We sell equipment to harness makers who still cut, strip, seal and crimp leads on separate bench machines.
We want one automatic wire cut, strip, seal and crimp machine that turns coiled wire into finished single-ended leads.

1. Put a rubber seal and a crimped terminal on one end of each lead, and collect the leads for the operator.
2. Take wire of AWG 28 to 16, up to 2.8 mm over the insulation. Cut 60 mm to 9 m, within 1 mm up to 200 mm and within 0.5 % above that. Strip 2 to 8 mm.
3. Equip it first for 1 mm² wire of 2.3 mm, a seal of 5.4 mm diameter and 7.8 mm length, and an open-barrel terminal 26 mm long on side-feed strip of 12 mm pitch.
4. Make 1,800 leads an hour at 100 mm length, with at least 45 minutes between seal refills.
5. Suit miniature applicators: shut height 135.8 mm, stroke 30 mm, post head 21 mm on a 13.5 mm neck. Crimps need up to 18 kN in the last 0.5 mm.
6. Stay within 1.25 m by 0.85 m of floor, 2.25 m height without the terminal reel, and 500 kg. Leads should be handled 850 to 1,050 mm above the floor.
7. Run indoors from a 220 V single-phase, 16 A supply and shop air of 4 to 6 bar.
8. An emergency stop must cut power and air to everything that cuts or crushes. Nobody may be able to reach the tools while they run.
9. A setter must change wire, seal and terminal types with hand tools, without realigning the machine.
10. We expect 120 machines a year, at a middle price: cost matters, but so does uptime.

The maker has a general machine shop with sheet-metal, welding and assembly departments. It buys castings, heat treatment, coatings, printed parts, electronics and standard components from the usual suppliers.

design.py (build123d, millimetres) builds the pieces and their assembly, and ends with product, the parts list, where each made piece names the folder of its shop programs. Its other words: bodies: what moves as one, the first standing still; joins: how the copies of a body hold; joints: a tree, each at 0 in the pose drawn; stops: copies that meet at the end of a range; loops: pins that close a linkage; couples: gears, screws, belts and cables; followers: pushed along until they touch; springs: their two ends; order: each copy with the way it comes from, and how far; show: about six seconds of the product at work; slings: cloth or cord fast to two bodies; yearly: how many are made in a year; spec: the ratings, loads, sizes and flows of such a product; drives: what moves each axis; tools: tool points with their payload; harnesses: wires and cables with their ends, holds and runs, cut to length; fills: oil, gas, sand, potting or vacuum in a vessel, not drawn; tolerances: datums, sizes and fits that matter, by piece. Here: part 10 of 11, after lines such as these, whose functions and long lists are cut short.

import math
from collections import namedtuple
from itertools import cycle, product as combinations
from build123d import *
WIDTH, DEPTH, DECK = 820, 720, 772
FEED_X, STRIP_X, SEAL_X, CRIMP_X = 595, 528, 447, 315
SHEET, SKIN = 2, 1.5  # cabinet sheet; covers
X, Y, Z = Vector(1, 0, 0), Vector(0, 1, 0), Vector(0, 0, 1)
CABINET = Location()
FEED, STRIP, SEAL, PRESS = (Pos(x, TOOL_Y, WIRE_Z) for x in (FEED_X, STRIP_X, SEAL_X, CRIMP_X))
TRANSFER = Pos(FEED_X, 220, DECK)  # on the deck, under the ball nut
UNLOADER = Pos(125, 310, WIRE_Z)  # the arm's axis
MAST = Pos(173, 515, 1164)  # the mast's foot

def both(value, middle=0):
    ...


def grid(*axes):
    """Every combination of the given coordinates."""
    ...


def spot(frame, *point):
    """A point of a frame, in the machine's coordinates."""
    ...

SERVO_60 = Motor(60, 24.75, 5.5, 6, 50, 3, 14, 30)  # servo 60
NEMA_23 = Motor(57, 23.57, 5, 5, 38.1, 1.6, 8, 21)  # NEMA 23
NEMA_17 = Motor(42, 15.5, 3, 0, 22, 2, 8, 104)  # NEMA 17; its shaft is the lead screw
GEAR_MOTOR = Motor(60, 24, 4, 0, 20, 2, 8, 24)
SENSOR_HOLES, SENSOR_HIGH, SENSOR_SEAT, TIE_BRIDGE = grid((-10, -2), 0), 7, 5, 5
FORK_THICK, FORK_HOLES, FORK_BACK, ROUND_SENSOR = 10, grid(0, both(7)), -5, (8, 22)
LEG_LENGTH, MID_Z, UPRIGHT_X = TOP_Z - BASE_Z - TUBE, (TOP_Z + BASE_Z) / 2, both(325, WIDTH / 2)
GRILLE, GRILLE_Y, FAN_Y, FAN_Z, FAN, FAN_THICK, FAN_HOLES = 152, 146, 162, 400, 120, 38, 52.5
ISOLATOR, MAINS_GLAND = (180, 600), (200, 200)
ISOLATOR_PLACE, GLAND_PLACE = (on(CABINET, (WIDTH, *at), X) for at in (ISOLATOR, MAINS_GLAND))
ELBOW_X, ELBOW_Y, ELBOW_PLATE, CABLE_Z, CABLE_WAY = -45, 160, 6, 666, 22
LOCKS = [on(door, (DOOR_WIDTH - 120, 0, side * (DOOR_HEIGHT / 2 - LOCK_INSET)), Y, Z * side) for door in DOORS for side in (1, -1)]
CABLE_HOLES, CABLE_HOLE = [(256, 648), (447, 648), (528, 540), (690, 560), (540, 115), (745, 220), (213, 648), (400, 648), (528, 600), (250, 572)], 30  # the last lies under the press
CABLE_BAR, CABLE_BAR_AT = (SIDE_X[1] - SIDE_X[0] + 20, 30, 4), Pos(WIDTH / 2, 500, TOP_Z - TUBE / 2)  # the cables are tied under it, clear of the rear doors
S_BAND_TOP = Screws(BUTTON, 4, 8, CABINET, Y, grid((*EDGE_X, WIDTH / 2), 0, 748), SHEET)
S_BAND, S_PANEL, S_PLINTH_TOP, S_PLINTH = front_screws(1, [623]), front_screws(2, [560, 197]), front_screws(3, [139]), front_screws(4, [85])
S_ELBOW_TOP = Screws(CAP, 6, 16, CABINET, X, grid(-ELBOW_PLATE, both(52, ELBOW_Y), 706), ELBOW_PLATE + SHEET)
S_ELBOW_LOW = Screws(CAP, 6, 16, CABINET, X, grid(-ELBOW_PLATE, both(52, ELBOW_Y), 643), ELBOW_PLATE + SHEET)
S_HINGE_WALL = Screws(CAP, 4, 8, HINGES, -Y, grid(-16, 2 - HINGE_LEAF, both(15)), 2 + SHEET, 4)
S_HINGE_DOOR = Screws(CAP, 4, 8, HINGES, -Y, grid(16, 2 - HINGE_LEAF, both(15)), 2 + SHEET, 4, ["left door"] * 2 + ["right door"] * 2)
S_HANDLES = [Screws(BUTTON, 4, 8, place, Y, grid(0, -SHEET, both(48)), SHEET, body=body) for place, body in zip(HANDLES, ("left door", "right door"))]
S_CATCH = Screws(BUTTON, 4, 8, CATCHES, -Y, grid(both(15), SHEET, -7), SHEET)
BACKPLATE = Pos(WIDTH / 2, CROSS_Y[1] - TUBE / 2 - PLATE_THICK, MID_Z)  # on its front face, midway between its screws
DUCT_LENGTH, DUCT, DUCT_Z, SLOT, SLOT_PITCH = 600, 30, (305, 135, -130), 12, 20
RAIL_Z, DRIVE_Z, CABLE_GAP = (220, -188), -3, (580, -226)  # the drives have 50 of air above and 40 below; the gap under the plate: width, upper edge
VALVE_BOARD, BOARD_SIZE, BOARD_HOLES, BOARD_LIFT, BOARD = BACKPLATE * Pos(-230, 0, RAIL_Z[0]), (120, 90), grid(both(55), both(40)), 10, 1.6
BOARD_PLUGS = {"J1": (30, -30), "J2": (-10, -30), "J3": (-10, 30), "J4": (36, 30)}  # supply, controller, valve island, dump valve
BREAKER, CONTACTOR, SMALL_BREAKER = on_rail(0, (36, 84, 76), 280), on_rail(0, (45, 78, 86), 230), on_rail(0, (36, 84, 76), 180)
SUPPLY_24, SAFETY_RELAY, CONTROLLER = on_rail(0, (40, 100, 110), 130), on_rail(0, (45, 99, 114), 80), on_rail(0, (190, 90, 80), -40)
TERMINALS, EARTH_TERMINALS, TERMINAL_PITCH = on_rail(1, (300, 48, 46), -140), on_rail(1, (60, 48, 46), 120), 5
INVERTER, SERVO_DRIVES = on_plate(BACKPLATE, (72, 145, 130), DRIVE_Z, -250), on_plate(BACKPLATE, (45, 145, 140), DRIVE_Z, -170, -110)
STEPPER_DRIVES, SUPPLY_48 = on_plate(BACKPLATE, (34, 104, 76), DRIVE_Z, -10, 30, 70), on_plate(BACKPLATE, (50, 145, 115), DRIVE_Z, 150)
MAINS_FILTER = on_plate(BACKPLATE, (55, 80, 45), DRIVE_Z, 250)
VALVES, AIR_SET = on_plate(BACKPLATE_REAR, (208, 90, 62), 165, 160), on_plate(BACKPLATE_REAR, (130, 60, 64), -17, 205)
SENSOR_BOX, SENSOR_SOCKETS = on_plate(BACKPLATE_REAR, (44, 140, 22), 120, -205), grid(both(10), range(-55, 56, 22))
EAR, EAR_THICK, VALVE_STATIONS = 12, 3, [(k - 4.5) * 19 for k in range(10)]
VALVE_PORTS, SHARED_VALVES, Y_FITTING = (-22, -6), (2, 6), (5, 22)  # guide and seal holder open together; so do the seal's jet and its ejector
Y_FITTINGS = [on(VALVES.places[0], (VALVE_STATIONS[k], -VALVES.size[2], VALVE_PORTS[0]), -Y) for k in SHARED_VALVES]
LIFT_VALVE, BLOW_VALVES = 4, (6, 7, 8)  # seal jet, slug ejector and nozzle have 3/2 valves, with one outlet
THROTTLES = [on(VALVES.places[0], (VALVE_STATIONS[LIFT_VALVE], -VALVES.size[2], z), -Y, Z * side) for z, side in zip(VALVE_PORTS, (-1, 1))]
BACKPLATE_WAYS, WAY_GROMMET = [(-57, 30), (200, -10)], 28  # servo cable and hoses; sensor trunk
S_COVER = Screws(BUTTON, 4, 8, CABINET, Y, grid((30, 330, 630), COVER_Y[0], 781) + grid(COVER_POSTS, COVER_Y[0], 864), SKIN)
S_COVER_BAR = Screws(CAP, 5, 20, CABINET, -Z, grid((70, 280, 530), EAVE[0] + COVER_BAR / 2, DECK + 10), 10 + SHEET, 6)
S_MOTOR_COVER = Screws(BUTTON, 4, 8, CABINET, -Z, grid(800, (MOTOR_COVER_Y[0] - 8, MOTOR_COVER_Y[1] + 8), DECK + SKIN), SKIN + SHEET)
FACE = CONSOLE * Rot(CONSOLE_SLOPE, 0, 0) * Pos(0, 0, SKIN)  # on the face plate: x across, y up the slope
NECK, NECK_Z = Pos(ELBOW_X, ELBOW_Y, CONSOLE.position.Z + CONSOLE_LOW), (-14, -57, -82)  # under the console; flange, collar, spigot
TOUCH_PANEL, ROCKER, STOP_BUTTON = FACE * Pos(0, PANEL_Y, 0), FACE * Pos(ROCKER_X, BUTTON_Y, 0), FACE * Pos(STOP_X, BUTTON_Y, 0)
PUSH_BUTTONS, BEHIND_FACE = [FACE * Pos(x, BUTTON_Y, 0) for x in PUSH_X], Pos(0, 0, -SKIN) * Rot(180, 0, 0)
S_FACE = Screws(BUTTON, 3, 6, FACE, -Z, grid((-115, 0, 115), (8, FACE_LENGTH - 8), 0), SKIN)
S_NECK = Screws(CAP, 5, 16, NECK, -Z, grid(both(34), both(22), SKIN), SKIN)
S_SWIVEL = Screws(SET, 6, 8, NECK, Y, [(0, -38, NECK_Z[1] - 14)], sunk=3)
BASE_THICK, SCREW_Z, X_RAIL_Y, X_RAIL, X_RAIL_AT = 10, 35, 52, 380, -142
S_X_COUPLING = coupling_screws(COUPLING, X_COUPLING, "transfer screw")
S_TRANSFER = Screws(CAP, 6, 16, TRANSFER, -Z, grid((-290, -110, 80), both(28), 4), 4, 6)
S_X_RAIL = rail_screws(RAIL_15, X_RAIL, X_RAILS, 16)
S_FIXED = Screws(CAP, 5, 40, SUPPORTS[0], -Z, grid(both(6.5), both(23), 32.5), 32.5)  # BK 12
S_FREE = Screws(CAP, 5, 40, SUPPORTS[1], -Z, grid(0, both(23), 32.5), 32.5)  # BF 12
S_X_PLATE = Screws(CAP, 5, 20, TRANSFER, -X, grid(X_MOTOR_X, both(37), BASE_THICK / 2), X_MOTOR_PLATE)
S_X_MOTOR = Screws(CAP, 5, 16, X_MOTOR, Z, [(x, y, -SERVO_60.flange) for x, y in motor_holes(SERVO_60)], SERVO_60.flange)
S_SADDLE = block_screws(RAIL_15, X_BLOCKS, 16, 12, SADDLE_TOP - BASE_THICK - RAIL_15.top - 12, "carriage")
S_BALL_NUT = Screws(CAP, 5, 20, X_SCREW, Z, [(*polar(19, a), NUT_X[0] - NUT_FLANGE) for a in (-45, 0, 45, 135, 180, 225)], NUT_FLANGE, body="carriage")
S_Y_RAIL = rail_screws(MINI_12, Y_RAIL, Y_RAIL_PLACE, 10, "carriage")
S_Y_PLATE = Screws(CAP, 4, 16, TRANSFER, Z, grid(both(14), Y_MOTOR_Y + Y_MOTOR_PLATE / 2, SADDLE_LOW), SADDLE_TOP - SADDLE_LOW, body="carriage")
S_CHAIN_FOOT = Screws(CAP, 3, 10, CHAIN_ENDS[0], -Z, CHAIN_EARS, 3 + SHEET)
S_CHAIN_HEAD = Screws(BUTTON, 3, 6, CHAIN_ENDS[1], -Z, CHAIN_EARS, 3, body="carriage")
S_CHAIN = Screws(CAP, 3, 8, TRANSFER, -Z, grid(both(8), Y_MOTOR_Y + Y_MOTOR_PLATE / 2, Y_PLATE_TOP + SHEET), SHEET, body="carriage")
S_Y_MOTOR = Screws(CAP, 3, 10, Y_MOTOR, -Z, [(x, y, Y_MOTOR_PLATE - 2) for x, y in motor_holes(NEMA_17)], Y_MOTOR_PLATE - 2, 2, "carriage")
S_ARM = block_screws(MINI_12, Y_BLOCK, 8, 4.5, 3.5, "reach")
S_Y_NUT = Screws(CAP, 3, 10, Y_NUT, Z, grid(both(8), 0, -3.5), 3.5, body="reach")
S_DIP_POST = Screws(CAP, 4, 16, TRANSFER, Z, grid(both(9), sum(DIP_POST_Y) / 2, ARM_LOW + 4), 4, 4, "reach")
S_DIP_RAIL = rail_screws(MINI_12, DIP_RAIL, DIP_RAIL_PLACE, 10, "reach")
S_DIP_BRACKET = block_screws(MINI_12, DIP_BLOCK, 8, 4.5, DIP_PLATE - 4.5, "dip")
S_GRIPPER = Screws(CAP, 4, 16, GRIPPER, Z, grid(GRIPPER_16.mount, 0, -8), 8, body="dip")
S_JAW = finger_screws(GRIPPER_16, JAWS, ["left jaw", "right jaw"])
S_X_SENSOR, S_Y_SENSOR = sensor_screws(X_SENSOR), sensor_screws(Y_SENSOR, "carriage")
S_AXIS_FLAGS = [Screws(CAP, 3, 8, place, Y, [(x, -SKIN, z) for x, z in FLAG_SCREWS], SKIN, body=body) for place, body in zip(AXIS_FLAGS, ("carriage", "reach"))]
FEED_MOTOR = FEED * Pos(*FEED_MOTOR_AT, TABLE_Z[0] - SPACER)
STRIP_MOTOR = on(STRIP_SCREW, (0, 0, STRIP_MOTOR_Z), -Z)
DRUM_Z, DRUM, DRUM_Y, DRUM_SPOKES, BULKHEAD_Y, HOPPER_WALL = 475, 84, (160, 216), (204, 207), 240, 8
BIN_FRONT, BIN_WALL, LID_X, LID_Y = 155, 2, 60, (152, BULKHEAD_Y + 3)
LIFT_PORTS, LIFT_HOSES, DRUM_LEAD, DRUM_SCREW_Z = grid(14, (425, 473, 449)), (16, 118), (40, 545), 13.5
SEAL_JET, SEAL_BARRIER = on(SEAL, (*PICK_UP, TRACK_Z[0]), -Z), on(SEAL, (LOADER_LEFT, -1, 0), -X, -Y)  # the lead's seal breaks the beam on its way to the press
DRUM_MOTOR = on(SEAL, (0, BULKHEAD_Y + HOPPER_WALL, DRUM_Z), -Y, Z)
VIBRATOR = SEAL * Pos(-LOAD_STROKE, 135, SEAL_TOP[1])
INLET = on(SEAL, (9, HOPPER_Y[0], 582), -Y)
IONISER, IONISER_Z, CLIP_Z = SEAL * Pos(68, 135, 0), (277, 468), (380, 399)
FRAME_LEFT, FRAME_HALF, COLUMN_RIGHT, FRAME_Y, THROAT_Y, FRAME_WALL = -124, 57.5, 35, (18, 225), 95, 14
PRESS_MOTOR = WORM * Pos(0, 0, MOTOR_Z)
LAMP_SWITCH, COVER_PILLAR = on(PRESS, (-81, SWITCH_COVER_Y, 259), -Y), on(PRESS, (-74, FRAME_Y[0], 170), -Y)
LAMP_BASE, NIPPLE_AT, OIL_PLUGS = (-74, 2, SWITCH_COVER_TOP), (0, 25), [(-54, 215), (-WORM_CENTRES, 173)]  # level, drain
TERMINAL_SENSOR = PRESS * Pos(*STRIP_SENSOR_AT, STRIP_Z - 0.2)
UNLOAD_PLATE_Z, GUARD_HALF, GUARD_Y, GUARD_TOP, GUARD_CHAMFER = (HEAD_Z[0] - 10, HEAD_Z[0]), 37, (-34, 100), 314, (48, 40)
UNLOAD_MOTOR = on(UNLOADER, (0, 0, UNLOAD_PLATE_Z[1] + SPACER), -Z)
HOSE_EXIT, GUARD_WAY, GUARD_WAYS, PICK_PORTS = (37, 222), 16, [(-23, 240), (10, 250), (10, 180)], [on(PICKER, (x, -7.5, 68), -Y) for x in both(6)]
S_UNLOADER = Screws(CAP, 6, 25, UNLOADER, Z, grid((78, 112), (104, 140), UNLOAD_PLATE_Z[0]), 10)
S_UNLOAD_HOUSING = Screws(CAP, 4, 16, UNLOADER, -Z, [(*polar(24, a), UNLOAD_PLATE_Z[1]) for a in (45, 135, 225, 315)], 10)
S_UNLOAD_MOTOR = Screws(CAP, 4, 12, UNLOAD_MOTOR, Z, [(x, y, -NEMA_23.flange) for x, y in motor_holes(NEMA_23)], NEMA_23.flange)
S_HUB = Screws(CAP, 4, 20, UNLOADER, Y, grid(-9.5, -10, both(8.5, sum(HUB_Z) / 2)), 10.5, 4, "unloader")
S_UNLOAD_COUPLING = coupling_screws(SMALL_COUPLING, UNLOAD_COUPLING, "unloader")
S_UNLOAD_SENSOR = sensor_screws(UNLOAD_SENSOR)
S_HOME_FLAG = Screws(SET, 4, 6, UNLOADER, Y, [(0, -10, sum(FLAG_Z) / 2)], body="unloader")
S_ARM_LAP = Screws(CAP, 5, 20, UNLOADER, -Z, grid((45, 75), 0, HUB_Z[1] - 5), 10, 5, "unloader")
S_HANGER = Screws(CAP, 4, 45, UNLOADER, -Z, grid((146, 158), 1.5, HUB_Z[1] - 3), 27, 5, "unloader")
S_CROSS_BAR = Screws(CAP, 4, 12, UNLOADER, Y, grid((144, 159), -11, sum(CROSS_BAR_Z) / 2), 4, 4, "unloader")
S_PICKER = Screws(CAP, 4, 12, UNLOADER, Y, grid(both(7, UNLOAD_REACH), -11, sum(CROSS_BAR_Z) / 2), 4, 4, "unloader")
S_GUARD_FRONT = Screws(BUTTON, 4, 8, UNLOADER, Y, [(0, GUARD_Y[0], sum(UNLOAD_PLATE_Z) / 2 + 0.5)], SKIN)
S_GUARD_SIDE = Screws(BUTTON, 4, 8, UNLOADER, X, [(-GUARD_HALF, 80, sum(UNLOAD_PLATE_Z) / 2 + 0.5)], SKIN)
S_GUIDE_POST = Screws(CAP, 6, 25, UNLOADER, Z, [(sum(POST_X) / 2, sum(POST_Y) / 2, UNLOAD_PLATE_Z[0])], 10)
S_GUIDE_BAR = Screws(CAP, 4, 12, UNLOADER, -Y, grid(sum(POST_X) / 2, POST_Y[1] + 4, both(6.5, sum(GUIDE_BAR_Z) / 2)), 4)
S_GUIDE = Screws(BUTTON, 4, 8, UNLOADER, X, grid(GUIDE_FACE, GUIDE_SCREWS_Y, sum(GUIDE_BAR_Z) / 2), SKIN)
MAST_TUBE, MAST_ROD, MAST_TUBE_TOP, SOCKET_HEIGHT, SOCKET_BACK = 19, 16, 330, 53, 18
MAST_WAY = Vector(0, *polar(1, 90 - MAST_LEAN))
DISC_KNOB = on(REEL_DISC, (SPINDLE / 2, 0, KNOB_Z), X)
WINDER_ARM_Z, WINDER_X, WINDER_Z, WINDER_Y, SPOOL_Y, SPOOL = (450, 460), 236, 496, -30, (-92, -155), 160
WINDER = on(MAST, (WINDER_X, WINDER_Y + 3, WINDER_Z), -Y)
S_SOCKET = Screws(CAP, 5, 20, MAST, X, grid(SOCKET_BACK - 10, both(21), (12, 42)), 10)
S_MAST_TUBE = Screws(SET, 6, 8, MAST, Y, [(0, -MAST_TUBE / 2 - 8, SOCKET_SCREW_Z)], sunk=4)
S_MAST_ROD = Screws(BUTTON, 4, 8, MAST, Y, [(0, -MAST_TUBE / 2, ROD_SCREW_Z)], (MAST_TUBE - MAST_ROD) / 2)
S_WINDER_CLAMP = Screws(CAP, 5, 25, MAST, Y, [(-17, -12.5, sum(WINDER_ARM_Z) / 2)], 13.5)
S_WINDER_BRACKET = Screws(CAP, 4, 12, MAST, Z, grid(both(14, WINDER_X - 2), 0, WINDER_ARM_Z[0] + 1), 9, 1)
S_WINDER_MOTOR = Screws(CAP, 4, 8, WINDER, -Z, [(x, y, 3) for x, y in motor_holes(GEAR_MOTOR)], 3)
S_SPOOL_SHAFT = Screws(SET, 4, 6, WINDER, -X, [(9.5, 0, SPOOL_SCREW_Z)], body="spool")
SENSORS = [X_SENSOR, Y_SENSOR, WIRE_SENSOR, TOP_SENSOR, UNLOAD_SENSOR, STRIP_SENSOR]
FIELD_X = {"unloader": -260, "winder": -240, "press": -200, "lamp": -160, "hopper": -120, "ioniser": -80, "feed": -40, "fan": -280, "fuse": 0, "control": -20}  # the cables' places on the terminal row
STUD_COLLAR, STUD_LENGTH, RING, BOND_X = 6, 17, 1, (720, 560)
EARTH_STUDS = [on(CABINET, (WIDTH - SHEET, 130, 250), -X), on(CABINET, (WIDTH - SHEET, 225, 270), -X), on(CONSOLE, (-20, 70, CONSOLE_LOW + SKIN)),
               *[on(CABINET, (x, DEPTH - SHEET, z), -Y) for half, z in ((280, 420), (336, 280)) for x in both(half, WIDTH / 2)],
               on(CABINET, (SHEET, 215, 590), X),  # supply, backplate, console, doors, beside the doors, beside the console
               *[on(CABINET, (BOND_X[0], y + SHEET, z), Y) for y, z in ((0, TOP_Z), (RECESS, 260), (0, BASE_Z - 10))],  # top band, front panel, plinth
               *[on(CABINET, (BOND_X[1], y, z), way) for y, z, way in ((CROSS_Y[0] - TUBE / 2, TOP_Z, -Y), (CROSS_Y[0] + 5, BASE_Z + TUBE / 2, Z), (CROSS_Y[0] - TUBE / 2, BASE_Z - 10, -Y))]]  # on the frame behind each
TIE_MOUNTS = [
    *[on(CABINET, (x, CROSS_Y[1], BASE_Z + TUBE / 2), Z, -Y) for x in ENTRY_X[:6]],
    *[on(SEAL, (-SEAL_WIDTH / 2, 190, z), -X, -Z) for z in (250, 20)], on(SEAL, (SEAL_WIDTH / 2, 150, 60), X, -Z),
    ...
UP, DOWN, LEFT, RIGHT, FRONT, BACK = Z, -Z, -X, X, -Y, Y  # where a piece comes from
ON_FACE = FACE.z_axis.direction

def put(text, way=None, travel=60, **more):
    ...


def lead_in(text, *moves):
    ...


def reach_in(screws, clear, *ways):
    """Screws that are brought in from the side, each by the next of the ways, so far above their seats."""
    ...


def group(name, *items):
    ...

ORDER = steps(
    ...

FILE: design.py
    group("dip slide", put("Dip post"), put("Dip rail", BACK), S_DIP_RAIL, put("Small block 5", UP), put("Dip bracket", BACK), S_DIP_BRACKET,
          put("Gripper 1, Gripper finger 1 2", UP), S_GRIPPER, put("Left jaw", LEFT), put("Right jaw", RIGHT), S_JAW),
    group("gripper", put("Reach arm"), put("Dip spring", UP), put("@dip slide", UP), S_DIP_POST, put("Dip screw", UP)),
    group("carriage", put("Saddle"), put("Ball screw, Ball nut", LEFT, 120), S_BALL_NUT, put("Buffer 1", RIGHT, 80), put("Fixed support", RIGHT, 80), put("Lock nut 1", RIGHT),
          put("Buffer 2", LEFT), put("Free support", LEFT), put("Reach motor plate", UP), S_Y_PLATE),
    group("transfer", put("Transfer base"), put("Transfer rail 1 2, Proximity switch 1", UP), S_X_RAIL, S_X_SENSOR, put("Transfer block 1 2", RIGHT, 100), put("@carriage", UP), S_FIXED, S_FREE, S_SADDLE,
          put("Servo coupling 1", RIGHT), put("Transfer motor plate", RIGHT), S_X_PLATE, put("Transfer motor, Transfer motor shaft", RIGHT), S_X_MOTOR, S_X_COUPLING,
          put("Short rail 1, Proximity switch 2", UP), S_Y_RAIL, S_Y_SENSOR, put("Small block 1", BACK, 100), put("Dowel pin 7 8", UP), put("@gripper", UP), S_ARM,
          put("Axis flag 1", FRONT), put("Axis flag 2", RIGHT), *S_AXIS_FLAGS,
          put("Reach motor, Reach screw, Reach nut", FRONT, 120), S_Y_MOTOR, S_Y_NUT, put("Chain bracket", UP), S_CHAIN, put("Tie mount 16", DOWN), put("Tie mount 37", UP)),
    put("@transfer", FRONT, 100), S_TRANSFER, put("Station dowel 9 10", UP, 30), put("Tie mount 15", UP), put("Energy chain", FRONT), S_CHAIN_FOOT, S_CHAIN_HEAD,
    group("cover", put("Cover"), put("Tray wall", BACK), put("Tray", BACK), put("Tray back", BACK), put("Wire hood", RIGHT)),
    put("Cover bar", UP), S_COVER_BAR, lead_in("@cover", 80 * UP, 320 * FRONT), S_COVER, put("Motor cover", UP, 90), S_MOTOR_COVER,

    group("unloader guard", put("Unloader guard"), put("Left guard cheek", LEFT), put("Right guard cheek", RIGHT), lead_in("Tie mount 10", 20 * RIGHT, 120 * DOWN), put("Guard grommet 1:3", BACK)),
    group("terminal guide", put("Terminal guide"), put("Guide tunnel", LEFT), put("Guide bar", RIGHT), S_GUIDE),
    group("unloader", put("Unloader housing"), put("Spindle bearing inner 3, Spindle bearing outer 3", UP), put("Unloader inner sleeve, Unloader outer sleeve", UP),
          put("Spindle bearing inner 4, Spindle bearing outer 4", UP), put("Unloader spindle", DOWN, 70), put("Lock nut 3", UP), put("Unloader plate", UP), S_UNLOAD_HOUSING,
          put("Proximity switch 5", UP), S_UNLOAD_SENSOR, put("Home flag, Motor spacer 5:8, Guide post", UP), S_HOME_FLAG, S_GUIDE_POST, put("Unloader coupling", UP),
          put("Unloader motor, Unloader motor shaft", UP), S_UNLOAD_MOTOR, S_UNLOAD_COUPLING, put("Arm hub", DOWN), S_HUB, put("Unloader arm", DOWN), S_ARM_LAP,
          put("Arm hanger", DOWN), S_HANGER, put("Pusher pin", DOWN), put("Cross bar", FRONT), S_CROSS_BAR, put("Picker, Picker finger 1 2", BACK), S_PICKER, put("Air fitting 1 2", FRONT),
          put("@unloader guard", UP, 170), S_GUARD_FRONT, S_GUARD_SIDE, put("@terminal guide", BACK), S_GUIDE_BAR),
    lead_in("@unloader", 2 * DOWN, 300 * FRONT), *reach_in(S_UNLOADER, 90, 300 * FRONT),
    group("winder", put("Winder bracket"), put("Winder arm", DOWN), S_WINDER_BRACKET, put("Gear motor 2, Gear motor shaft 2", BACK), S_WINDER_MOTOR, put("Spool shaft", FRONT), S_SPOOL_SHAFT,
          put("Clutch spring", FRONT, 100), put("Roller shim 3", FRONT, 90), put("Spool half 1", FRONT, 90), put("Spool half 2", FRONT), put("Spool washer", FRONT), put("Wing nut", FRONT)),
    group("mast", put("Mast rod"), put("Reel spindle", MAST_WAY), put("@winder", DOWN, 480), S_WINDER_CLAMP, put("Mast tube", DOWN, 340), S_MAST_ROD,
          put("Reel disc", FRONT, 180), put("Star knob", DISC_KNOB.z_axis.direction)),
    put("Mast socket", LEFT, 20), S_SOCKET, put("@mast", UP), S_MAST_TUBE,

    group("console face", put("Console face"), put("Touch panel, Screen", ON_FACE), put("Panel clip 1:4", -ON_FACE), put("Power switch, Power rocker", ON_FACE), put("Push button 1 2", ON_FACE),
          put("Emergency stop, Stop mushroom", ON_FACE), put("Panel nut 1 2, Stop button nut", -ON_FACE)),
    group("console", put("Console shell"), put("Console cheek 1", LEFT), put("Console cheek 2", RIGHT), put("Console neck", DOWN), S_NECK, put("Earth stud 3", UP, 20), put("Earth nut 3", UP, 20)),
    put("Console elbow", LEFT), S_ELBOW_TOP, S_ELBOW_LOW, lead_in("Earth nut 15 16", 60 * RIGHT, 300 * FRONT), put("@console", UP, 90), S_SWIVEL, put("@console face", ON_FACE), S_FACE,

    lead_in("Door catch 1 2", 5 * FRONT, 60 * UP, 100 * BACK), S_CATCH,
    *[group(f"door {k}", put(f"Door {k}"), put(f"Hinge nut {4 * k + 5}:{4 * k + 8}", FRONT), put(f"Door handle {k}", BACK), S_HANDLES[k - 1], put(f"Earth stud {k + 3}", FRONT), put(f"Earth nut {k + 3}", FRONT),
            *[step for n in (2 * k - 1, 2 * k) for step in (put(f"Door lock {n}, Lock barrel {n}", BACK), put(f"Panel nut {n + 2}", FRONT))]) for k in (1, 2)],
    put("@door 1, @door 2", BACK),
    *[put(f"Hinge wall leaf {k}, Hinge door leaf {k}", BACK) for k in range(1, 5)], S_HINGE_WALL, S_HINGE_DOOR,
    *[lead_in(f"Lock tongue {k + 1}", 80 * FRONT, Vector(WIDTH - 30, DEPTH, MID_Z) - lock.position, 485 * FRONT, 60 * LEFT, 300 * FRONT) for k, lock in enumerate(LOCKS)],
    *[group(name.lower(), put(name), put(f"Earth stud {9 + k}", BACK), put(f"Earth nut {9 + k}", BACK)) for k, name in enumerate(("Top band", "Front panel", "Plinth"))],
    lead_in("Duct lid 1", 75 * FRONT, 70 * DOWN, 200 * FRONT), put("Duct lid 2 3", FRONT, 300), put("@front panel", FRONT), S_PANEL, put("@top band, @plinth", FRONT), S_BAND_TOP, S_BAND, S_PLINTH_TOP, S_PLINTH,
)


# ---------------------------------------------------------------- product: wiring
def lead(copy, by, place, *point, out, **more):
    return {"on": copy, "by": by, "at": spot(place, *point), "out": list(out), **more}


def tie(number, bundle):
    place = TIE_MOUNTS[number - 1]
    return {"tie": f"Tie mount-{number}", "at": spot(place, 0, 0, TIE_BRIDGE + bundle / 2), "along": list(place.x_axis.direction)}


def fork(place, *point, along):
    return {"at": spot(place, *point), "along": list(along)}


def through_deck(hole, dx=0, dy=0):
    return [[CABLE_HOLES[hole][0] + dx, CABLE_HOLES[hole][1] + dy, z] for z in (DECK + 25, DECK - 65)]


def under_bar(x, bundle):
    return {"tie": "Cable bar-1", **fork(CABLE_BAR_AT, x - WIDTH / 2, 0, -CABLE_BAR[2] - bundle / 2, along=FRONT), "after": "@mast"}


def through_backplate(way, *depths, dz=0):
    return [spot(BACKPLATE, BACKPLATE_WAYS[way][0], y, BACKPLATE_WAYS[way][1] + dz) for y in depths]


def cable(kind, d, cores, start, end="load", first=1):
    """Each core is (net, colour, amps), on the pins from the first onward."""
    return {"kind": kind, "d": d, "from": start, "to": end, "cores": [[net, str(k + first), str(k + 1), colour, amps] for k, (net, colour, amps) in enumerate(cores)]}


EARTH = [("PE", "green-yellow", 0)]


def three_phase(amps):
    return [("U", "black", amps), ("V", "brown", amps), ("W", "grey", amps)] + EARTH


def live_pair(number, amps):
    return [(f"L{number}", "brown", amps), (f"N{number}", "blue", amps)]


def single_phase(number, amps):
    return live_pair(number, amps) + EARTH


def direct(net, amps):
    return [(net, "red", amps), ("0V", "blue", amps)]


def signals(*nets):
    return [(net, colour, 0.01) for net, colour in zip(nets, cycle(("white", "yellow", "violet", "grey", "orange")))]


def two_coils(amps):
    return [("A+", "black", amps), ("A-", "green", amps), ("B+", "red", amps), ("B-", "blue", amps)]


Port = namedtuple("Port", "end x y duct side")  # on the backplate; side: 1 if the duct lies above


def port(copy, device, dx, side, pitch=5, number=0):
    """A group of screw terminals in a device's top or bottom, in line with a slot of the next duct."""
    x, _, z = spot(BACKPLATE.inverse() * device.places[number], dx, 0, side * device.size[1] / 2)
    y, duct = -22 if device.size[2] < 50 else -32, min(range(len(DUCT_Z)), key=lambda k: abs(DUCT_Z[k] - z - 20 * side))
    return Port(lead(f"{copy}-{number + 1}", "ferrule", BACKPLATE, x, y, z, out=Z * side, row=list(X), pitch=pitch), x, y, duct, side)


def row(name, side=1):
    return port("Terminal row", TERMINALS, FIELD_X[name] - spot(BACKPLATE.inverse() * TERMINALS.places[0], 0, 0, 0)[0], side, TERMINAL_PITCH)


def board_port(ref):
    x = spot(BACKPLATE.inverse() * VALVE_BOARD, BOARD_PLUGS[ref][0], 0, 0)[0]
    return Port({"board": "Valve board-1", "ref": ref, "out": list(FRONT), "keyed": "coding pins"}, x, -46, 1, -1)


def slot(port, toward, lane):
    """The points from a port through its slot and round into a lane (y, z) of the duct."""
    y, z = lane
    return [spot(BACKPLATE, port.x, port.y, DUCT_Z[port.duct] - port.side * DUCT / 2), spot(BACKPLATE, port.x + math.copysign(min(14, 0.35 * abs(toward - port.x)), toward - port.x), (port.y + y) / 2, DUCT_Z[port.duct] + z)]


def along_duct(duct, lane, *xs):
    return [spot(BACKPLATE, x, lane[0], DUCT_Z[duct] + lane[1]) for x in xs]


def duct_way(a, b, lane, round_end):
    """From port to port; from one duct to another it loops round their ends, at x = round_end."""
    if a.duct == b.duct:
        middle = along_duct(a.duct, lane, *(a.x + math.copysign(d, b.x - a.x) for d in (40, abs(b.x - a.x) - 40))) if abs(b.x - a.x) > 90 else []
        return [*slot(a, b.x, lane), *middle, *slot(b, a.x, lane)[::-1]]
    mouth, rise = math.copysign(DUCT_LENGTH / 2, round_end), math.copysign(25, DUCT_Z[b.duct] - DUCT_Z[a.duct])
    loop = [spot(BACKPLATE, round_end, lane[0], z) for z in (DUCT_Z[a.duct] + rise, DUCT_Z[b.duct] - rise)]
    return [*slot(a, mouth, lane), *along_duct(a.duct, lane, mouth), *loop, *along_duct(b.duct, lane, mouth), *slot(b, mouth, lane)[::-1]]


def wires(start, end, size, cores, first=(1, 1)):
    return [[net, f"{start}.{first[0] + k}", f"{end}.{first[1] + k}", f"{size} mm2 {colour}", amps] for k, (net, colour, amps) in enumerate(cores)]


def dressed(*via, **more):
    return {"via": list(via), "dressed": True, **more}


def held(a, b, round_end):
    """Long runs lie in their duct; those that change ducts are laced."""
    far = min(a, b, key=lambda port: port.x * round_end)
    duct = {"in": f"Wiring duct-{far.duct + 1}"}
    if a.duct != b.duct:
        return {"cover": "ties", **(duct if abs(round_end - far.x) > DUCT_LENGTH / 2 else {})}
    return duct if abs(a.x - b.x) > 150 else {}


def panel_wires(name, size, cores, lane, *stops, round_end=325):
    """Single wires, dressed through the ducts from port to port; between the ports stand the lengths."""
    ports, legs = stops[::2], list(enumerate(zip(stops[::2], stops[1::2], stops[2::2])))
    return {"name": name, "after": "@backplate", "ends": {f"p{k}": port.end for k, port in enumerate(ports)},
            "runs": [dressed(f"p{k}", length, *duct_way(a, b, lane, round_end), f"p{k + 1}", **held(a, b, round_end)) for k, (a, length, b) in legs],
            "wires": [wire for k, _ in legs for wire in wires(f"p{k}", f"p{k + 1}", size, cores)]}


def tied(mount, after, harness):
    """The first run is tied to a mount between two ducts; after is its length from there on."""
    first, *others = harness["runs"]
    via, half = first["via"], len(first["via"]) // 2 + 1
    return {**harness, "holds": {"loop": tie(mount, 7.3)}, "runs": [{**first, "via": [*via[:half], "loop", after, *via[half:]]}, *others]}


def into_duct(name, size, cores, start, length, way, lane, end, after):
    """Single wires from the cabinet's wall, by a duct's right mouth to a port."""
    return {"name": name, "after": after, "ends": {"wall": start, "port": end.end}, "wires": wires("wall", "port", size, cores),
            "runs": [dressed("wall", length, *way, *along_duct(end.duct, lane, DUCT_LENGTH / 2 + 10), *slot(end, DUCT_LENGTH, lane)[::-1], "port")]}


def ring(number, out):
    return lead(f"Earth stud-{number}", "ring M6", EARTH_STUDS[number - 1], 0, 0, STUD_COLLAR, out=out, row=list(EARTH_STUDS[number - 1].z_axis.direction))


def isolator_poles(side):
    return lead("Isolator-1", "ferrule", CABINET, WIDTH - 35, ISOLATOR[0], ISOLATOR[1] + 26 * side, out=Z * side, row=list(Y), pitch=14)


def to_terminals(name, group, load, holds, way, kind, d, cores, after="@mast"):
    """A cable from its load to the cable bar, down behind the backplate, under it and up into the terminal row."""
    x = WIDTH / 2 + FIELD_X[group]
    mount = [place.position.X for place in TIE_MOUNTS].index(x) + 1
    return {"name": name, "after": after, "ends": {"row": {**row(group, -1).end, "after": "@mast"}, "load": load},
            "holds": {**holds, "bar": under_bar(x, d), "entry": {**tie(mount, d), "after": "@mast"}},
            "runs": [["load", *way, "bar", 675, [x, 425, 590], [x, 415, 230], "entry", 78, "row"]], "cables": [cable(kind, d, cores, "row")]}


def controller_plug(by, x, **more):
    return lead("Controller-1", by, CONTROLLER.places[0], x, -CONTROLLER.size[2], 0, out=FRONT, row=list(X), fitted_in_place=True, **more)


def socket(number):
    x, z = SENSOR_SOCKETS[number - 1]
    return lead("Sensor box-1", "M8 3", SENSOR_BOX.places[0], x, -SENSOR_BOX.size[2], z, out=BACK, keyed="numbered sleeve", fitted_in_place=True)


def sensor(number):
    place = SENSORS[number - 1]
    return lead(f"Proximity switch-{number}", "lead", place, -14, 0, 3.5, out=-place.x_axis.direction)


def sensor_cable(net, start="socket", end="switch", first=1, kind="3x0.14 cable"):
    return cable(kind, 3.5, [("CTRL", "brown", 0.02), ("0V", "blue", 0.02), (net, "black", 0.01)], start, end, first)


def sensor_lead(name, number, switch, way, holds=None):
    """From a switch to its socket in the sensor box."""
    return {"name": name, "after": "@mast", "ends": {"switch": switch, "socket": socket(number)}, "holds": holds or {}, "runs": [["switch", *way, "socket"]], "cables": [sensor_cable(f"X{number}")]}


def reed_switch(copy, place, point, out, number, **more):
    """What a cylinder's switch adds to its hoses."""
    return {"ends": {"switch": lead(copy, "lead", place, *point, out=out, **more), "socket": socket(number)}, "cables": [sensor_cable(f"X{number}")]}


def valve_cable(name, ref, mount, lengths, lane, way, load, kind, d, cores):
    """From the valve board round the upright."""
    x = spot(BACKPLATE.inverse() * VALVE_BOARD, BOARD_PLUGS[ref][0], 0, 0)[0]
    return {"name": name, "after": "@backplate", "ends": {"board": {"board": "Valve board-1", "ref": ref, "out": list(FRONT), "keyed": "coding pins"}, "load": load}, "holds": {"upright": tie(mount, d)},
            "runs": [["board", lengths[0], spot(BACKPLATE, x - 30, lane, RAIL_Z[0] + 20), [60, 215, TIE_MOUNTS[mount - 1].position.Z], "upright", lengths[1], *way, "load"]], "cables": [cable(kind, d, cores, "board")]}


def behind_face(copy, by, place, *point, out=-ON_FACE, **more):
    return lead(copy, by, place, *point, out=out, **{"row": list(X), **more})


def drive_plug(copy, device, number, poles, **more):
    return lead(copy, f"pluggable 5.08 {poles}", device.places[number], 0, -device.size[2], -device.size[1] / 4, out=FRONT, fitted_in_place=True, **{"row": list(Z), **more})


def servo_cable(name, number, load, holds, way, amps):
    """One cable carries the phases and the encoder's pair."""
    return {"name": name, "after": "@transfer", "ends": {"drive": drive_plug(f"Servo drive-{number + 1}", SERVO_DRIVES, number, 6, row=list(X), exit=list(UP)), "load": load}, "holds": holds,
            "runs": [["load", *way, "drive"]], "cables": [cable("6x0.5 screened cable", 7, three_phase(amps) + [("DATA+", "white", 0.1), ("DATA-", "yellow", 0.1)], "drive")]}


def hose_pair(name, station, ports, branches, holds, runs, after="@mast", ends=None, cables=(), colour="black"):
    """Two hoses from a valve to a cylinder's ports; they part at the holds "valves" and "ports"."""
    fitting = Y_FITTING[1] * (station in (*SHARED_VALVES, LIFT_VALVE))
    return {"name": name, "after": after,
            "ends": {**{f"valve{k}": valve_port(station, k) for k in range(2)}, "port0": ports[0], "port1": ports[1], **(ends or {})},
            "holds": {"valves": fork(VALVES.places[0], VALVE_STATIONS[station], -VALVES.size[2] - fitting - 50, sum(VALVE_PORTS) / 2, along=FRONT), **holds},
            "runs": [*[[f"port{k}", *branch, "ports"] for k, branch in enumerate(branches)], *runs, ["valves", 53, "valve0"], ["valves", 53 + fitting * (station != LIFT_VALVE), "valve1"]],
            "cables": [*[{"kind": f"{colour} PU hose 4x2.5", "d": 4, "from": f"valve{k}", "to": f"port{k}"} for k in range(2)], *cables]}


def threaded_first(hold, after, harness):
    """It is threaded and tied at this hold on the bench, and laid and plugged on the machine."""
    later = lambda items: {name: item if name == hold else {**item, "after": harness["after"]} for name, item in items.items()}
    return {**harness, "after": after, "ends": later(harness["ends"]), "holds": later(harness["holds"])}


def hose(name, size, start, length, way, end, **holds):
    return {"name": name, "after": "@mast", "ends": {"in": start, "out": end}, "holds": holds, "runs": [["in", length, *way, "out"]],
            "cables": [{"kind": f"black PU hose {size}", "d": int(size.split("x")[0]), "from": "in", "to": "out"}]}


def valve_port(station, number=0, branch=-1):
    if station == LIFT_VALVE:
        return lead(f"Speed controller-{number + 1}", "fitting", THROTTLES[number], 0, 0, Y_FITTING[1], out=BACK)
    if number == 0 and station in SHARED_VALVES:
        k = SHARED_VALVES.index(station)
        return lead(f"Branch fitting-{k + 1}", "fitting", Y_FITTINGS[k], branch * Y_FITTING[0], 0, Y_FITTING[1], out=BACK)
    return lead("Valve island-1", "fitting", VALVES.places[0], VALVE_STATIONS[station], -VALVES.size[2], VALVE_PORTS[number], out=BACK)


def ports(copy, place, points, out, **more):
    return [lead(copy, "fitting", place, *point, out=out, **more) for point in points]

# Mains, 220 V: cord, isolator (L1), 16 A breaker and filter (L2). Behind the contactor (L3): the inverter (press motor, 3.5 A), two servo drives (transfer 2.8 A, stripper 1.6 A)
# and the 48 V 7 A supply of three stepper drives (feed 4 A, reach and unloader 1.7 A). Behind the 4 A breaker (L4): fan, hopper (drum and vibrator), winder and the 24 V 5 A supply.
# The console's rocker switches the 24 V (ON) to the safety relay and, through the 2 A fuse in the terminal row (CTRL), to controller, touch panel, sensors, lamp and ioniser.
# The emergency stop opens both channels of the safety relay, whose output (SAFE) holds the contactor and feeds the valve board, the dump valve
# and, through the inverter's relay, the press motor's brake (1 A), which sets when that is cut.
# The row's earth terminals are bonded by their rail; doors and front panels have bonds of their own.
# The stop leaves fan, hopper and winder running: the drum turns behind its bin, and a finger stops the spool.
# The machine has no guard before its tools: the workplace must add one, with its interlock in series with the stop.
# Air
CONSOLE_PORTS = {"controller": port("Controller", CONTROLLER, -80, 1, 3.5), "relay": port("Safety relay", SAFETY_RELAY, 0, 1, 3.5), "supply": port("Control supply", SUPPLY_24, -10, 1)}
PULSE_AXES = (("Transfer", -20, port("Servo drive", SERVO_DRIVES, -10, 1, 3), (-22, 7), 201), ("Stripper", 0, port("Servo drive", SERVO_DRIVES, -10, 1, 3, 1), (-40, 7), 159),
              ("Reach", 20, port("Stepper drive", STEPPER_DRIVES, -10, 1, 3), (-22, -7), 118), ("Feed", 40, port("Stepper drive", STEPPER_DRIVES, -10, 1, 3, 1), (-40, 0), 125),
              ("Unloader", 60, port("Stepper drive", STEPPER_DRIVES, -10, 1, 3, 2), (-22, 0), 139))  # controller's terminals, drive's, lane, length
PRESS_CORES = three_phase(3.5) + direct("BRAKE", 1)
HARNESSES = [
    {"name": "Mains cord", "after": "Isolator-1",
     "ends": {"line": {"by": "open", "at": spot(GLAND_PLACE, 0, 0, 40), "out": list(LEFT)}, "strip": {"by": "strip", "at": spot(GLAND_PLACE, 0, 0, -25), "along": list(LEFT)},
              "isolator": isolator_poles(-1), "earth": ring(1, DOWN)},
     "holds": {"gland": {"by": "Mains gland-1", **fork(GLAND_PLACE, 0, 0, 12, along=LEFT)}},
     "runs": [["line", 28, "gland", 37, "strip"], {"via": ["strip", 395, [772, 195, 240], [785, 180, 480], "isolator"], "cover": "sleeve"}, ["strip", 150, [770, 170, 190], [795, 135, 190], "earth"]],
     "cables": [cable("3x2.5 cable", 9, single_phase(0, 12), "line", "strip")], "wires": wires("strip", "isolator", 2.5, live_pair(0, 12)) + wires("strip", "earth", 2.5, EARTH, (3, 1))},
    into_duct("Isolator to breaker", 2.5, live_pair(1, 12), isolator_poles(1), 184, [[772, 188, 662], [745, 222, 706]], (-36, 0), port("Breaker", BREAKER, 0, 1, 18), "Isolator-1"),
    into_duct("Backplate earth", 4, EARTH, ring(2, BACK), 293, [[790, 258, 274]], (-30, -2), port("Earth terminals", EARTH_TERMINALS, 20, 1), "@backplate"),
    panel_wires("Filter earth", 2.5, EARTH, (-22, -8), port("Earth terminals", EARTH_TERMINALS, 0, 1), 213, port("Mains filter", MAINS_FILTER, -10, -1)),
    panel_wires("Supply earth", 1.5, EARTH, (-14, 7), port("Mains filter", MAINS_FILTER, 10, 1), 249, port("Control supply", SUPPLY_24, -10, -1)),
    panel_wires("Drive earth", 2.5, EARTH, (-20, 7), port("Earth terminals", EARTH_TERMINALS, -20, 1), 102, port("Stepper supply", SUPPLY_48, -10, -1), 334,
                port("Servo drive", SERVO_DRIVES, -10, -1, number=1), 132, port("Servo drive", SERVO_DRIVES, -10, -1), 174, port("Inverter", INVERTER, -30, -1)),
    panel_wires("Breaker to filter", 2.5, live_pair(2, 12), (-30, 0), port("Breaker", BREAKER, 0, -1, 18), 153, port("Mains filter", MAINS_FILTER, -10, 1, 8)),
    tied(24, 352, panel_wires("Filtered mains", 2.5, live_pair(2, 12), (-16, 0), port("Mains filter", MAINS_FILTER, 10, -1, 8), 352, port("Contactor", CONTACTOR, -10, 1, 9), 103,
                              port("Small breaker", SMALL_BREAKER, 0, 1, 18), round_end=340)),
    tied(25, 324, panel_wires("Drive mains", 2.5, live_pair(3, 11), (-44, 4), port("Contactor", CONTACTOR, -10, -1, 9), 262, port("Stepper supply", SUPPLY_48, 10, -1), 338,
                              port("Servo drive", SERVO_DRIVES, 10, -1, number=1), 136, port("Servo drive", SERVO_DRIVES, 10, -1), 178, port("Inverter", INVERTER, -10, -1))),
    panel_wires("Auxiliary mains", 0.75, live_pair(4, 1.2), (-51, -7), port("Small breaker", SMALL_BREAKER, 0, -1, 18), 104, port("Control supply", SUPPLY_24, 10, -1), 937,
                row("hopper"), 168, row("winder"), 80, row("fan"), round_end=340),
    panel_wires("Stepper power", 1.5, direct("+48V", 7), (-46, -7), port("Stepper supply", SUPPLY_48, -10, 1), 176, port("Stepper drive", STEPPER_DRIVES, 10, 1, number=2), 176,
                port("Stepper drive", STEPPER_DRIVES, 10, 1, number=1), 176, port("Stepper drive", STEPPER_DRIVES, 10, 1)),
    panel_wires("Inverter output", 0.75, PRESS_CORES, (-14, 0), port("Inverter", INVERTER, 10, -1), 103, row("press")),
    panel_wires("Feed drive output", 0.75, two_coils(4), (-30, -6), port("Stepper drive", STEPPER_DRIVES, -10, -1, 4, 1), 142, row("feed")),
    panel_wires("Unloader drive output", 0.75, two_coils(1.7), (-10, -6), port("Stepper drive", STEPPER_DRIVES, -10, -1, 4, 2), 408, row("unloader")),
    panel_wires("Fuse feed", 0.75, direct("ON", 1.2), (-18, 0), port("Safety relay", SAFETY_RELAY, 20, -1, 3), 1020, row("fuse"), round_end=-320),
    panel_wires("Control power", 0.5, direct("CTRL", 1.2), (-9, 0), port("Controller", CONTROLLER, -60, -1), 811, row("control"), 102, row("ioniser"), 122, row("lamp"), round_end=-322),
    panel_wires("Contactor coil", 0.5, direct("SAFE", 0.2), (-40, 8), port("Safety relay", SAFETY_RELAY, -20, 1, 3), 247, port("Contactor", CONTACTOR, 10, 1, 9)),
    panel_wires("Valve power", 0.75, direct("SAFE", 2.2), (-51, 7), port("Safety relay", SAFETY_RELAY, 0, -1), 349, board_port("J1"), 148, port("Inverter", INVERTER, 10, 1)),
    panel_wires("Safety status", 0.25, signals("READY", "RESET"), (-32, 7), port("Controller", CONTROLLER, 80, -1, 3), 62, port("Safety relay", SAFETY_RELAY, -20, -1, 3)),
    panel_wires("Valve signals", 0.25, signals(*[f"Y{k}" for k in range(1, 11)]), (-42, -4), port("Controller", CONTROLLER, -80, -1, 3), 205, board_port("J2")),
    panel_wires("Press signals", 0.25, signals("RUN", "JOG", "FAULT", "COM"), (-15, 7), port("Controller", CONTROLLER, -40, -1, 3), 265, port("Inverter", INVERTER, -10, 1, 3)),
    *[panel_wires(f"{name} signals", 0.25, signals("PULSE", "DIR", "FAULT", "COM"), lane, port("Controller", CONTROLLER, x, -1, 3), length, drive) for name, x, drive, lane, length in PULSE_AXES],
    valve_cable("Valve cable", "J3", 22, (245, 350), -75, [[70, 380, 620], [120, 350, 585]], lead("Valve island-1", "lead", VALVES.places[0], VALVES.size[0] / 2, -14, 10, out=LEFT), "12x0.25 cable", 7.4,
                [(f"V{k + 1}", colour, 0.11) for k, colour in enumerate("white brown green yellow grey pink blue violet black orange".split())] + [("+24V", "red", 0.55)] * 2),
    valve_cable("Dump valve cable", "J4", 23, (320, 290), -95, [[70, 365, 560], [150, 320, 470]], lead("Air set-1", "lead", AIR_SET.places[0], 45, -42, 20, out=UP), "2x0.25 cable", 4.2, direct("+24V", 0.11)),
    {"name": "Console loom", "after": "@console",
     "ends": {**{name: port.end for name, port in CONSOLE_PORTS.items()}, "wall": ring(8, UP), "shell": ring(3, RIGHT),
              "panel": behind_face("Touch panel-1", "pluggable 3.81 4", TOUCH_PANEL, -20, -30, -30), "stop": behind_face("Emergency stop-1", "ferrule", STOP_BUTTON, -10.5, 0, -30, out=LEFT, row=list(ON_FACE), pitch=4),
              "rocker": behind_face("Power switch-1", "spade 6.3", ROCKER, 0, 0, -18, pins={str(k + 1): spot(ROCKER, x, y, -18) for k, (y, x) in enumerate(grid(both(6), both(5.5)))}),
              **{f"button{k}": behind_face(f"Push button-{k + 1}", "solder", place, 0, 0, -32, pitch=6) for k, place in enumerate(PUSH_BUTTONS)}},
     "holds": {"console": fork(FACE, 45, 58, -55, along=LEFT), "rail": tie(20, 10), "duct": fork(BACKPLATE, -145, -30, DUCT_Z[0], along=RIGHT), "drop": fork(BACKPLATE, 55, -22, DUCT_Z[0], along=RIGHT)},
     "runs": [*[["console", length, name] for name, length in (("panel", 95), ("stop", 55), ("rocker", 160), ("button0", 100), ("button1", 44), ("shell", 65))],
              {"via": ["console", 245, spot(NECK, 0, 6, 0), spot(NECK, -6, 0, -90), [-15, ELBOW_Y, CABLE_Z], "rail"], "cover": "braid"}, ["rail", 140, [60, 185, 650], "wall"],
              dressed("rail", 283, [75, 185, 676], *along_duct(0, (-30, 0), -DUCT_LENGTH / 2), "duct"), dressed("duct", 53, *slot(CONSOLE_PORTS["controller"], -145, (-30, 0))[::-1], "controller"), dressed("duct", 200, "drop"),
              dressed("drop", 50, *slot(CONSOLE_PORTS["relay"], 55, (-22, 0))[::-1], "relay"), dressed("drop", 87, *slot(CONSOLE_PORTS["supply"], 0, (-22, 0))[::-1], "supply")],
     "wires": [*wires("supply", "rocker", 0.75, direct("+24V", 3.5)), *wires("rocker", "relay", 0.75, direct("ON", 3.5), (3, 5)), *wires("controller", "panel", 0.5, direct("CTRL", 0.35)),
               *wires("controller", "panel", 0.25, signals("A", "B"), (3, 3)), *wires("relay", "stop", 0.5, signals("S11", "S12", "S21", "S22")), *wires("wall", "shell", 1.5, EARTH),
               *wires("panel", "button0", 0.25, direct("CTRL", 0.02)[:1]), *wires("button0", "button1", 0.25, direct("CTRL", 0.01)[:1]),
               *wires("controller", "button0", 0.25, signals("START"), (5, 2)), *wires("controller", "button1", 0.25, signals("STOP"), (6, 2))]},
    *[{"name": f"{side} door bond", "ends": {"door": ring(4 + k, DOWN), "wall": ring(6 + k, UP)}, "wires": wires("wall", "door", "2.5", EARTH),
       "runs": [["wall", length, [WIDTH / 2 + way * 318, DEPTH - 40, 350], "door"]]} for k, (side, way, length) in enumerate((("Left", -1, 160), ("Right", 1, 160)))],
    *[{"name": f"{name} bond", "after": "Earth nut-13", "ends": {"panel": ring(9 + k, LEFT), "frame": ring(12 + k, RIGHT)}, "wires": wires("frame", "panel", "2.5", EARTH), "runs": [["frame", length, "panel"]]}
      for k, (name, length) in enumerate((("Top band", 170), ("Front panel", 240), ("Plinth", 170)))],
    {"name": "Sensor trunk", "after": "@backplate",
     "ends": {"controller": controller_plug("pluggable 3.81 14", 55), "load": lead("Sensor box-1", "lead", SENSOR_BOX.places[0], 0, -14, -SENSOR_BOX.size[1] / 2, out=DOWN)},
     "runs": [["load", 590, [612, 315, 415], *through_backplate(1, 10, -100), [560, 115, 500], [465, 110, 600], "controller"]],
     "cables": [cable("14x0.25 cable", 7.9, direct("CTRL", 0.3) + signals(*[f"X{k + 1}" for k in range(len(SENSOR_SOCKETS))]), "controller")]},
    sensor_lead("Wire end lead", 1, sensor(3), [390, [538, 586, 932], [530, 590, 880], *through_deck(8, 0, -8), "bar", 315, [615, 420, 520]], {"bar": under_bar(570, 3.5)}),
    sensor_lead("Top centre lead", 2, sensor(4), [195, spot(PRESS, 25, FRAME_Y[1] + 12, 150), "frame", 460, *through_deck(7, 8), "bar", 380, [560, 425, 540]], {"frame": tie(19, 3.5), "bar": under_bar(410, 3.5)}),
    sensor_lead("Stripper home lead", 3, sensor(6), [110, [494, 412, 830], "side", 260, *through_deck(2, 0, -8), [545, 545, 675], "bar", 280, [605, 420, 560]], {"side": tie(28, 3.5), "bar": under_bar(550, 3.5)}),
    sensor_lead("Unloader home lead", 7, sensor(5),
                [175, spot(UNLOADER, GUARD_WAYS[2][0], GUARD_Y[1], GUARD_WAYS[2][1]), "side", 310, [195, 620, 1115], [275, 618, 1050], "frame", 470, *through_deck(0, 0, -7), "bar", 490, [500, 420, 520]],
                {"side": tie(36, 3.5), "frame": tie(21, 3.5), "bar": under_bar(270, 3.5)}),
    sensor_lead("Pressure switch lead", 6, lead("Air set-1", "lead", AIR_SET.places[0], -45, -42, 20, out=UP), [510, [300, 345, 465], [520, 380, 470]]),
    sensor_lead("Seal sensor lead", 11, lead("Seal sensor-1", "lead", SEAL_BARRIER, FORK_BACK, 0, FORK_THICK / 2, out=BACK),
                [105, "side", 515, spot(SEAL, -56, 210, -80), *through_deck(7, 6, 7), "bar", 305, [540, 430, 600]], {"side": tie(39, 3.5), "bar": under_bar(430, 3.5)}),
    sensor_lead("Terminal sensor lead", 12, lead("Terminal sensor-1", "lead", TERMINAL_SENSOR, 0, 0, -ROUND_SENSOR[1], out=DOWN),
                [145, spot(PRESS, -132, 15, -56), "side", 500, spot(PRESS, -134, 235, -115), *through_deck(6, 0, 8), "bar", 490, [480, 440, 610]], {"side": tie(40, 3.5), "bar": under_bar(230, 3.5)}),
    to_terminals("Lamp cable", "lamp", lead("Lamp switch-1", "solder", LAMP_SWITCH, 0, -4, -18, out=BACK, row=list(X), pitch=6), {"frame": tie(18, 4.2)},
                 [160, "frame", 635, spot(PRESS, -92, 180, 170), *through_deck(9, -4, 4)], "2x0.25 cable", 4.2, direct("CTRL", 0.15), "Pillar-4"),
    {"name": "Lamp lead", "after": "Thin nut-1", "wires": wires("switch", "lamp", 0.14, direct("LAMP", 0.15)),
     "ends": {"lamp": lead("Work lamp-1", "lead", PRESS, *LAMP_BASE[:2], LAMP_BASE[2] - 8, out=DOWN, pitch=1.5), "switch": lead("Lamp switch-1", "solder", LAMP_SWITCH, 0, 4, -18, out=BACK, row=list(X), pitch=6)},
     "runs": [["lamp", 60, spot(PRESS, -72, 8, 258), spot(PRESS, -80, 14, 260), "switch"]]},
    {"name": "Fan lead", "after": "Fan-1", "ends": {"row": row("fan", -1).end, "load": lead("Fan-1", "lead", CABINET, SHEET + FAN_THICK / 2, FAN_Y + 40, FAN_Z - FAN / 2, out=DOWN)},
     "runs": [["load", 265, [40, 230, 220], [95, 247, 165], "row"]], "cables": [cable("3x0.5 cable", 5, single_phase(4, 0.1), "row")]},
    to_terminals("Press motor cable", "press", lead("Press motor-1", "lead", PRESS_MOTOR, -62, 88, 125, out=LEFT), {"foot": tie(11, 8.1)},
                 [470, [178, 632, 1330], [215, 640, 1200], "foot", 465, *through_deck(0, 6)], "6x0.75 screened cable", 8.1, PRESS_CORES),
    to_terminals("Winder cable", "winder", lead("Gear motor-2", "lead", WINDER, 0, -GEAR_MOTOR.side / 2, -64, out=DOWN),
                 {**{f"arm{k}": {"tie": "Winder arm-1", **fork(MAST, x, 15, sum(WINDER_ARM_Z) / 2, along=LEFT)} for k, x in enumerate((165, 35))},
                  **{f"mast{k}": {"tie": copy, **fork(MAST, 0, d / 2 + 2.5, z, along=DOWN)} for k, (copy, d, z) in enumerate((("Mast rod-1", MAST_ROD, 415), ("Mast tube-1", MAST_TUBE, 130)))}, "foot": tie(14, 5)},
                 [90, "arm0", 131, "arm1", 61, "mast0", 286, "mast1", 385, spot(MAST, 8, 60, 50), spot(MAST, 30, 118, -30), "foot", 465, *through_deck(0, -6)], "3x0.5 cable", 5, single_phase(4, 0.1)),
    to_terminals("Unloader motor cable", "unloader", lead("Unloader motor-1", "lead", UNLOAD_MOTOR, 0, -NEMA_17.side / 2, -46, out=BACK), {"foot": tie(13, 6)},
                 [555, spot(UNLOADER, GUARD_WAYS[1][0], GUARD_Y[1], GUARD_WAYS[1][1]), [145, 530, 1180], [175, 625, 1160], [220, 630, 1060], "foot", 465, *through_deck(6, 6)], "4x0.5 screened cable", 6, two_coils(1.7)),
    to_terminals("Hopper cord", "hopper", lead("Hopper inlet-1", "C13", INLET, 8, 0, 58, out=FRONT, drawn="Hopper plug-1"), {"top": tie(7, 6.5), "foot": tie(8, 6.5)},
                 [455, [445, 392, 1512], [406, 395, 1456], [394, 431, 1379], [398, 550, 1285], "top", 240, "foot", 490, [400, 605, 870], *through_deck(7, 0, -6)], "3x0.75 cable", 6.5, single_phase(4, 0.3)),
    to_terminals("Ioniser lead", "ioniser", lead("Ioniser-1", "lead", IONISER, 0, 0, IONISER_Z[0], out=DOWN), {"side": tie(9, 4.2)},
                 [230, "side", 590, *through_deck(8, -6), [380, 580, 680]], "2x0.25 cable", 4.2, direct("CTRL", 0.15)),
    to_terminals("Feed motor cable", "feed", lead("Stepper-1", "lead", FEED_MOTOR, NEMA_23.side / 2, 0, -40, out=RIGHT), {"bed": tie(35, 6)},
                 [405, *through_deck(3, 0, -6), [620, 570, 690], "bed", 180, [390, 560, 700]], "4x0.5 screened cable", 6, two_coils(4)),
    servo_cable("Transfer motor cable", 0, lead("Transfer motor-1", "lead", TRANSFER, CABLE_HOLES[5][0] - FEED_X, 0, SCREW_Z - SERVO_60.side / 2, out=DOWN),
                {"right": tie(33, 7), "left": tie(34, 7)}, [290, through_deck(5)[1], [720, 110, 660], "right", 271, "left", 375, [260, 85, 540]], 2.8),
    servo_cable("Stripper motor cable", 1, lead("Stripper motor-1", "lead", STRIP_MOTOR, 0, -SERVO_60.side / 2, -35, out=BACK),
                {"top": tie(26, 7), "foot": tie(27, 7), "bar": under_bar(490, 7)},
                [190, [524, 460, 1140], "top", 131, "foot", 455, [512, 510, 840], *through_deck(8, 6), "bar", 800, [380, 400, 500], *through_backplate(0, 40, -120, dz=-5)], 1.6),
    {"name": "Drum motor lead", "after": "@drum",
     "ends": {"inlet": lead("Hopper inlet-1", "solder", INLET, 0, 0, -24, out=BACK, row=list(X), pitch=7), "load": lead("Gear motor-1", "lead", DRUM_MOTOR, GEAR_MOTOR.side / 2, 0, -45, out=UP)},
     "runs": [["inlet", 245, spot(SEAL, DRUM_LEAD[0], BIN_FRONT + 10, 555), spot(SEAL, DRUM_LEAD[0], BULKHEAD_Y, DRUM_LEAD[1]), "load"]], "cables": [cable("3x0.75 cable", 5.7, single_phase(4, 0.1), "inlet")]},
    {"name": "Vibrator lead", "after": "@drum",
     "ends": {"inlet": lead("Hopper inlet-1", "solder", INLET, 0, -8, -24, out=BACK, row=list(X), pitch=7), "load": lead("Vibrator-1", "lead", VIBRATOR, 16, -10, 26, out=RIGHT)},
     "runs": [["inlet", 185, spot(SEAL, 22, 144, 550), spot(SEAL, 36, 126, 480), "load"]], "cables": [cable("3x0.5 cable", 5, single_phase(4, 0.1), "inlet")]},
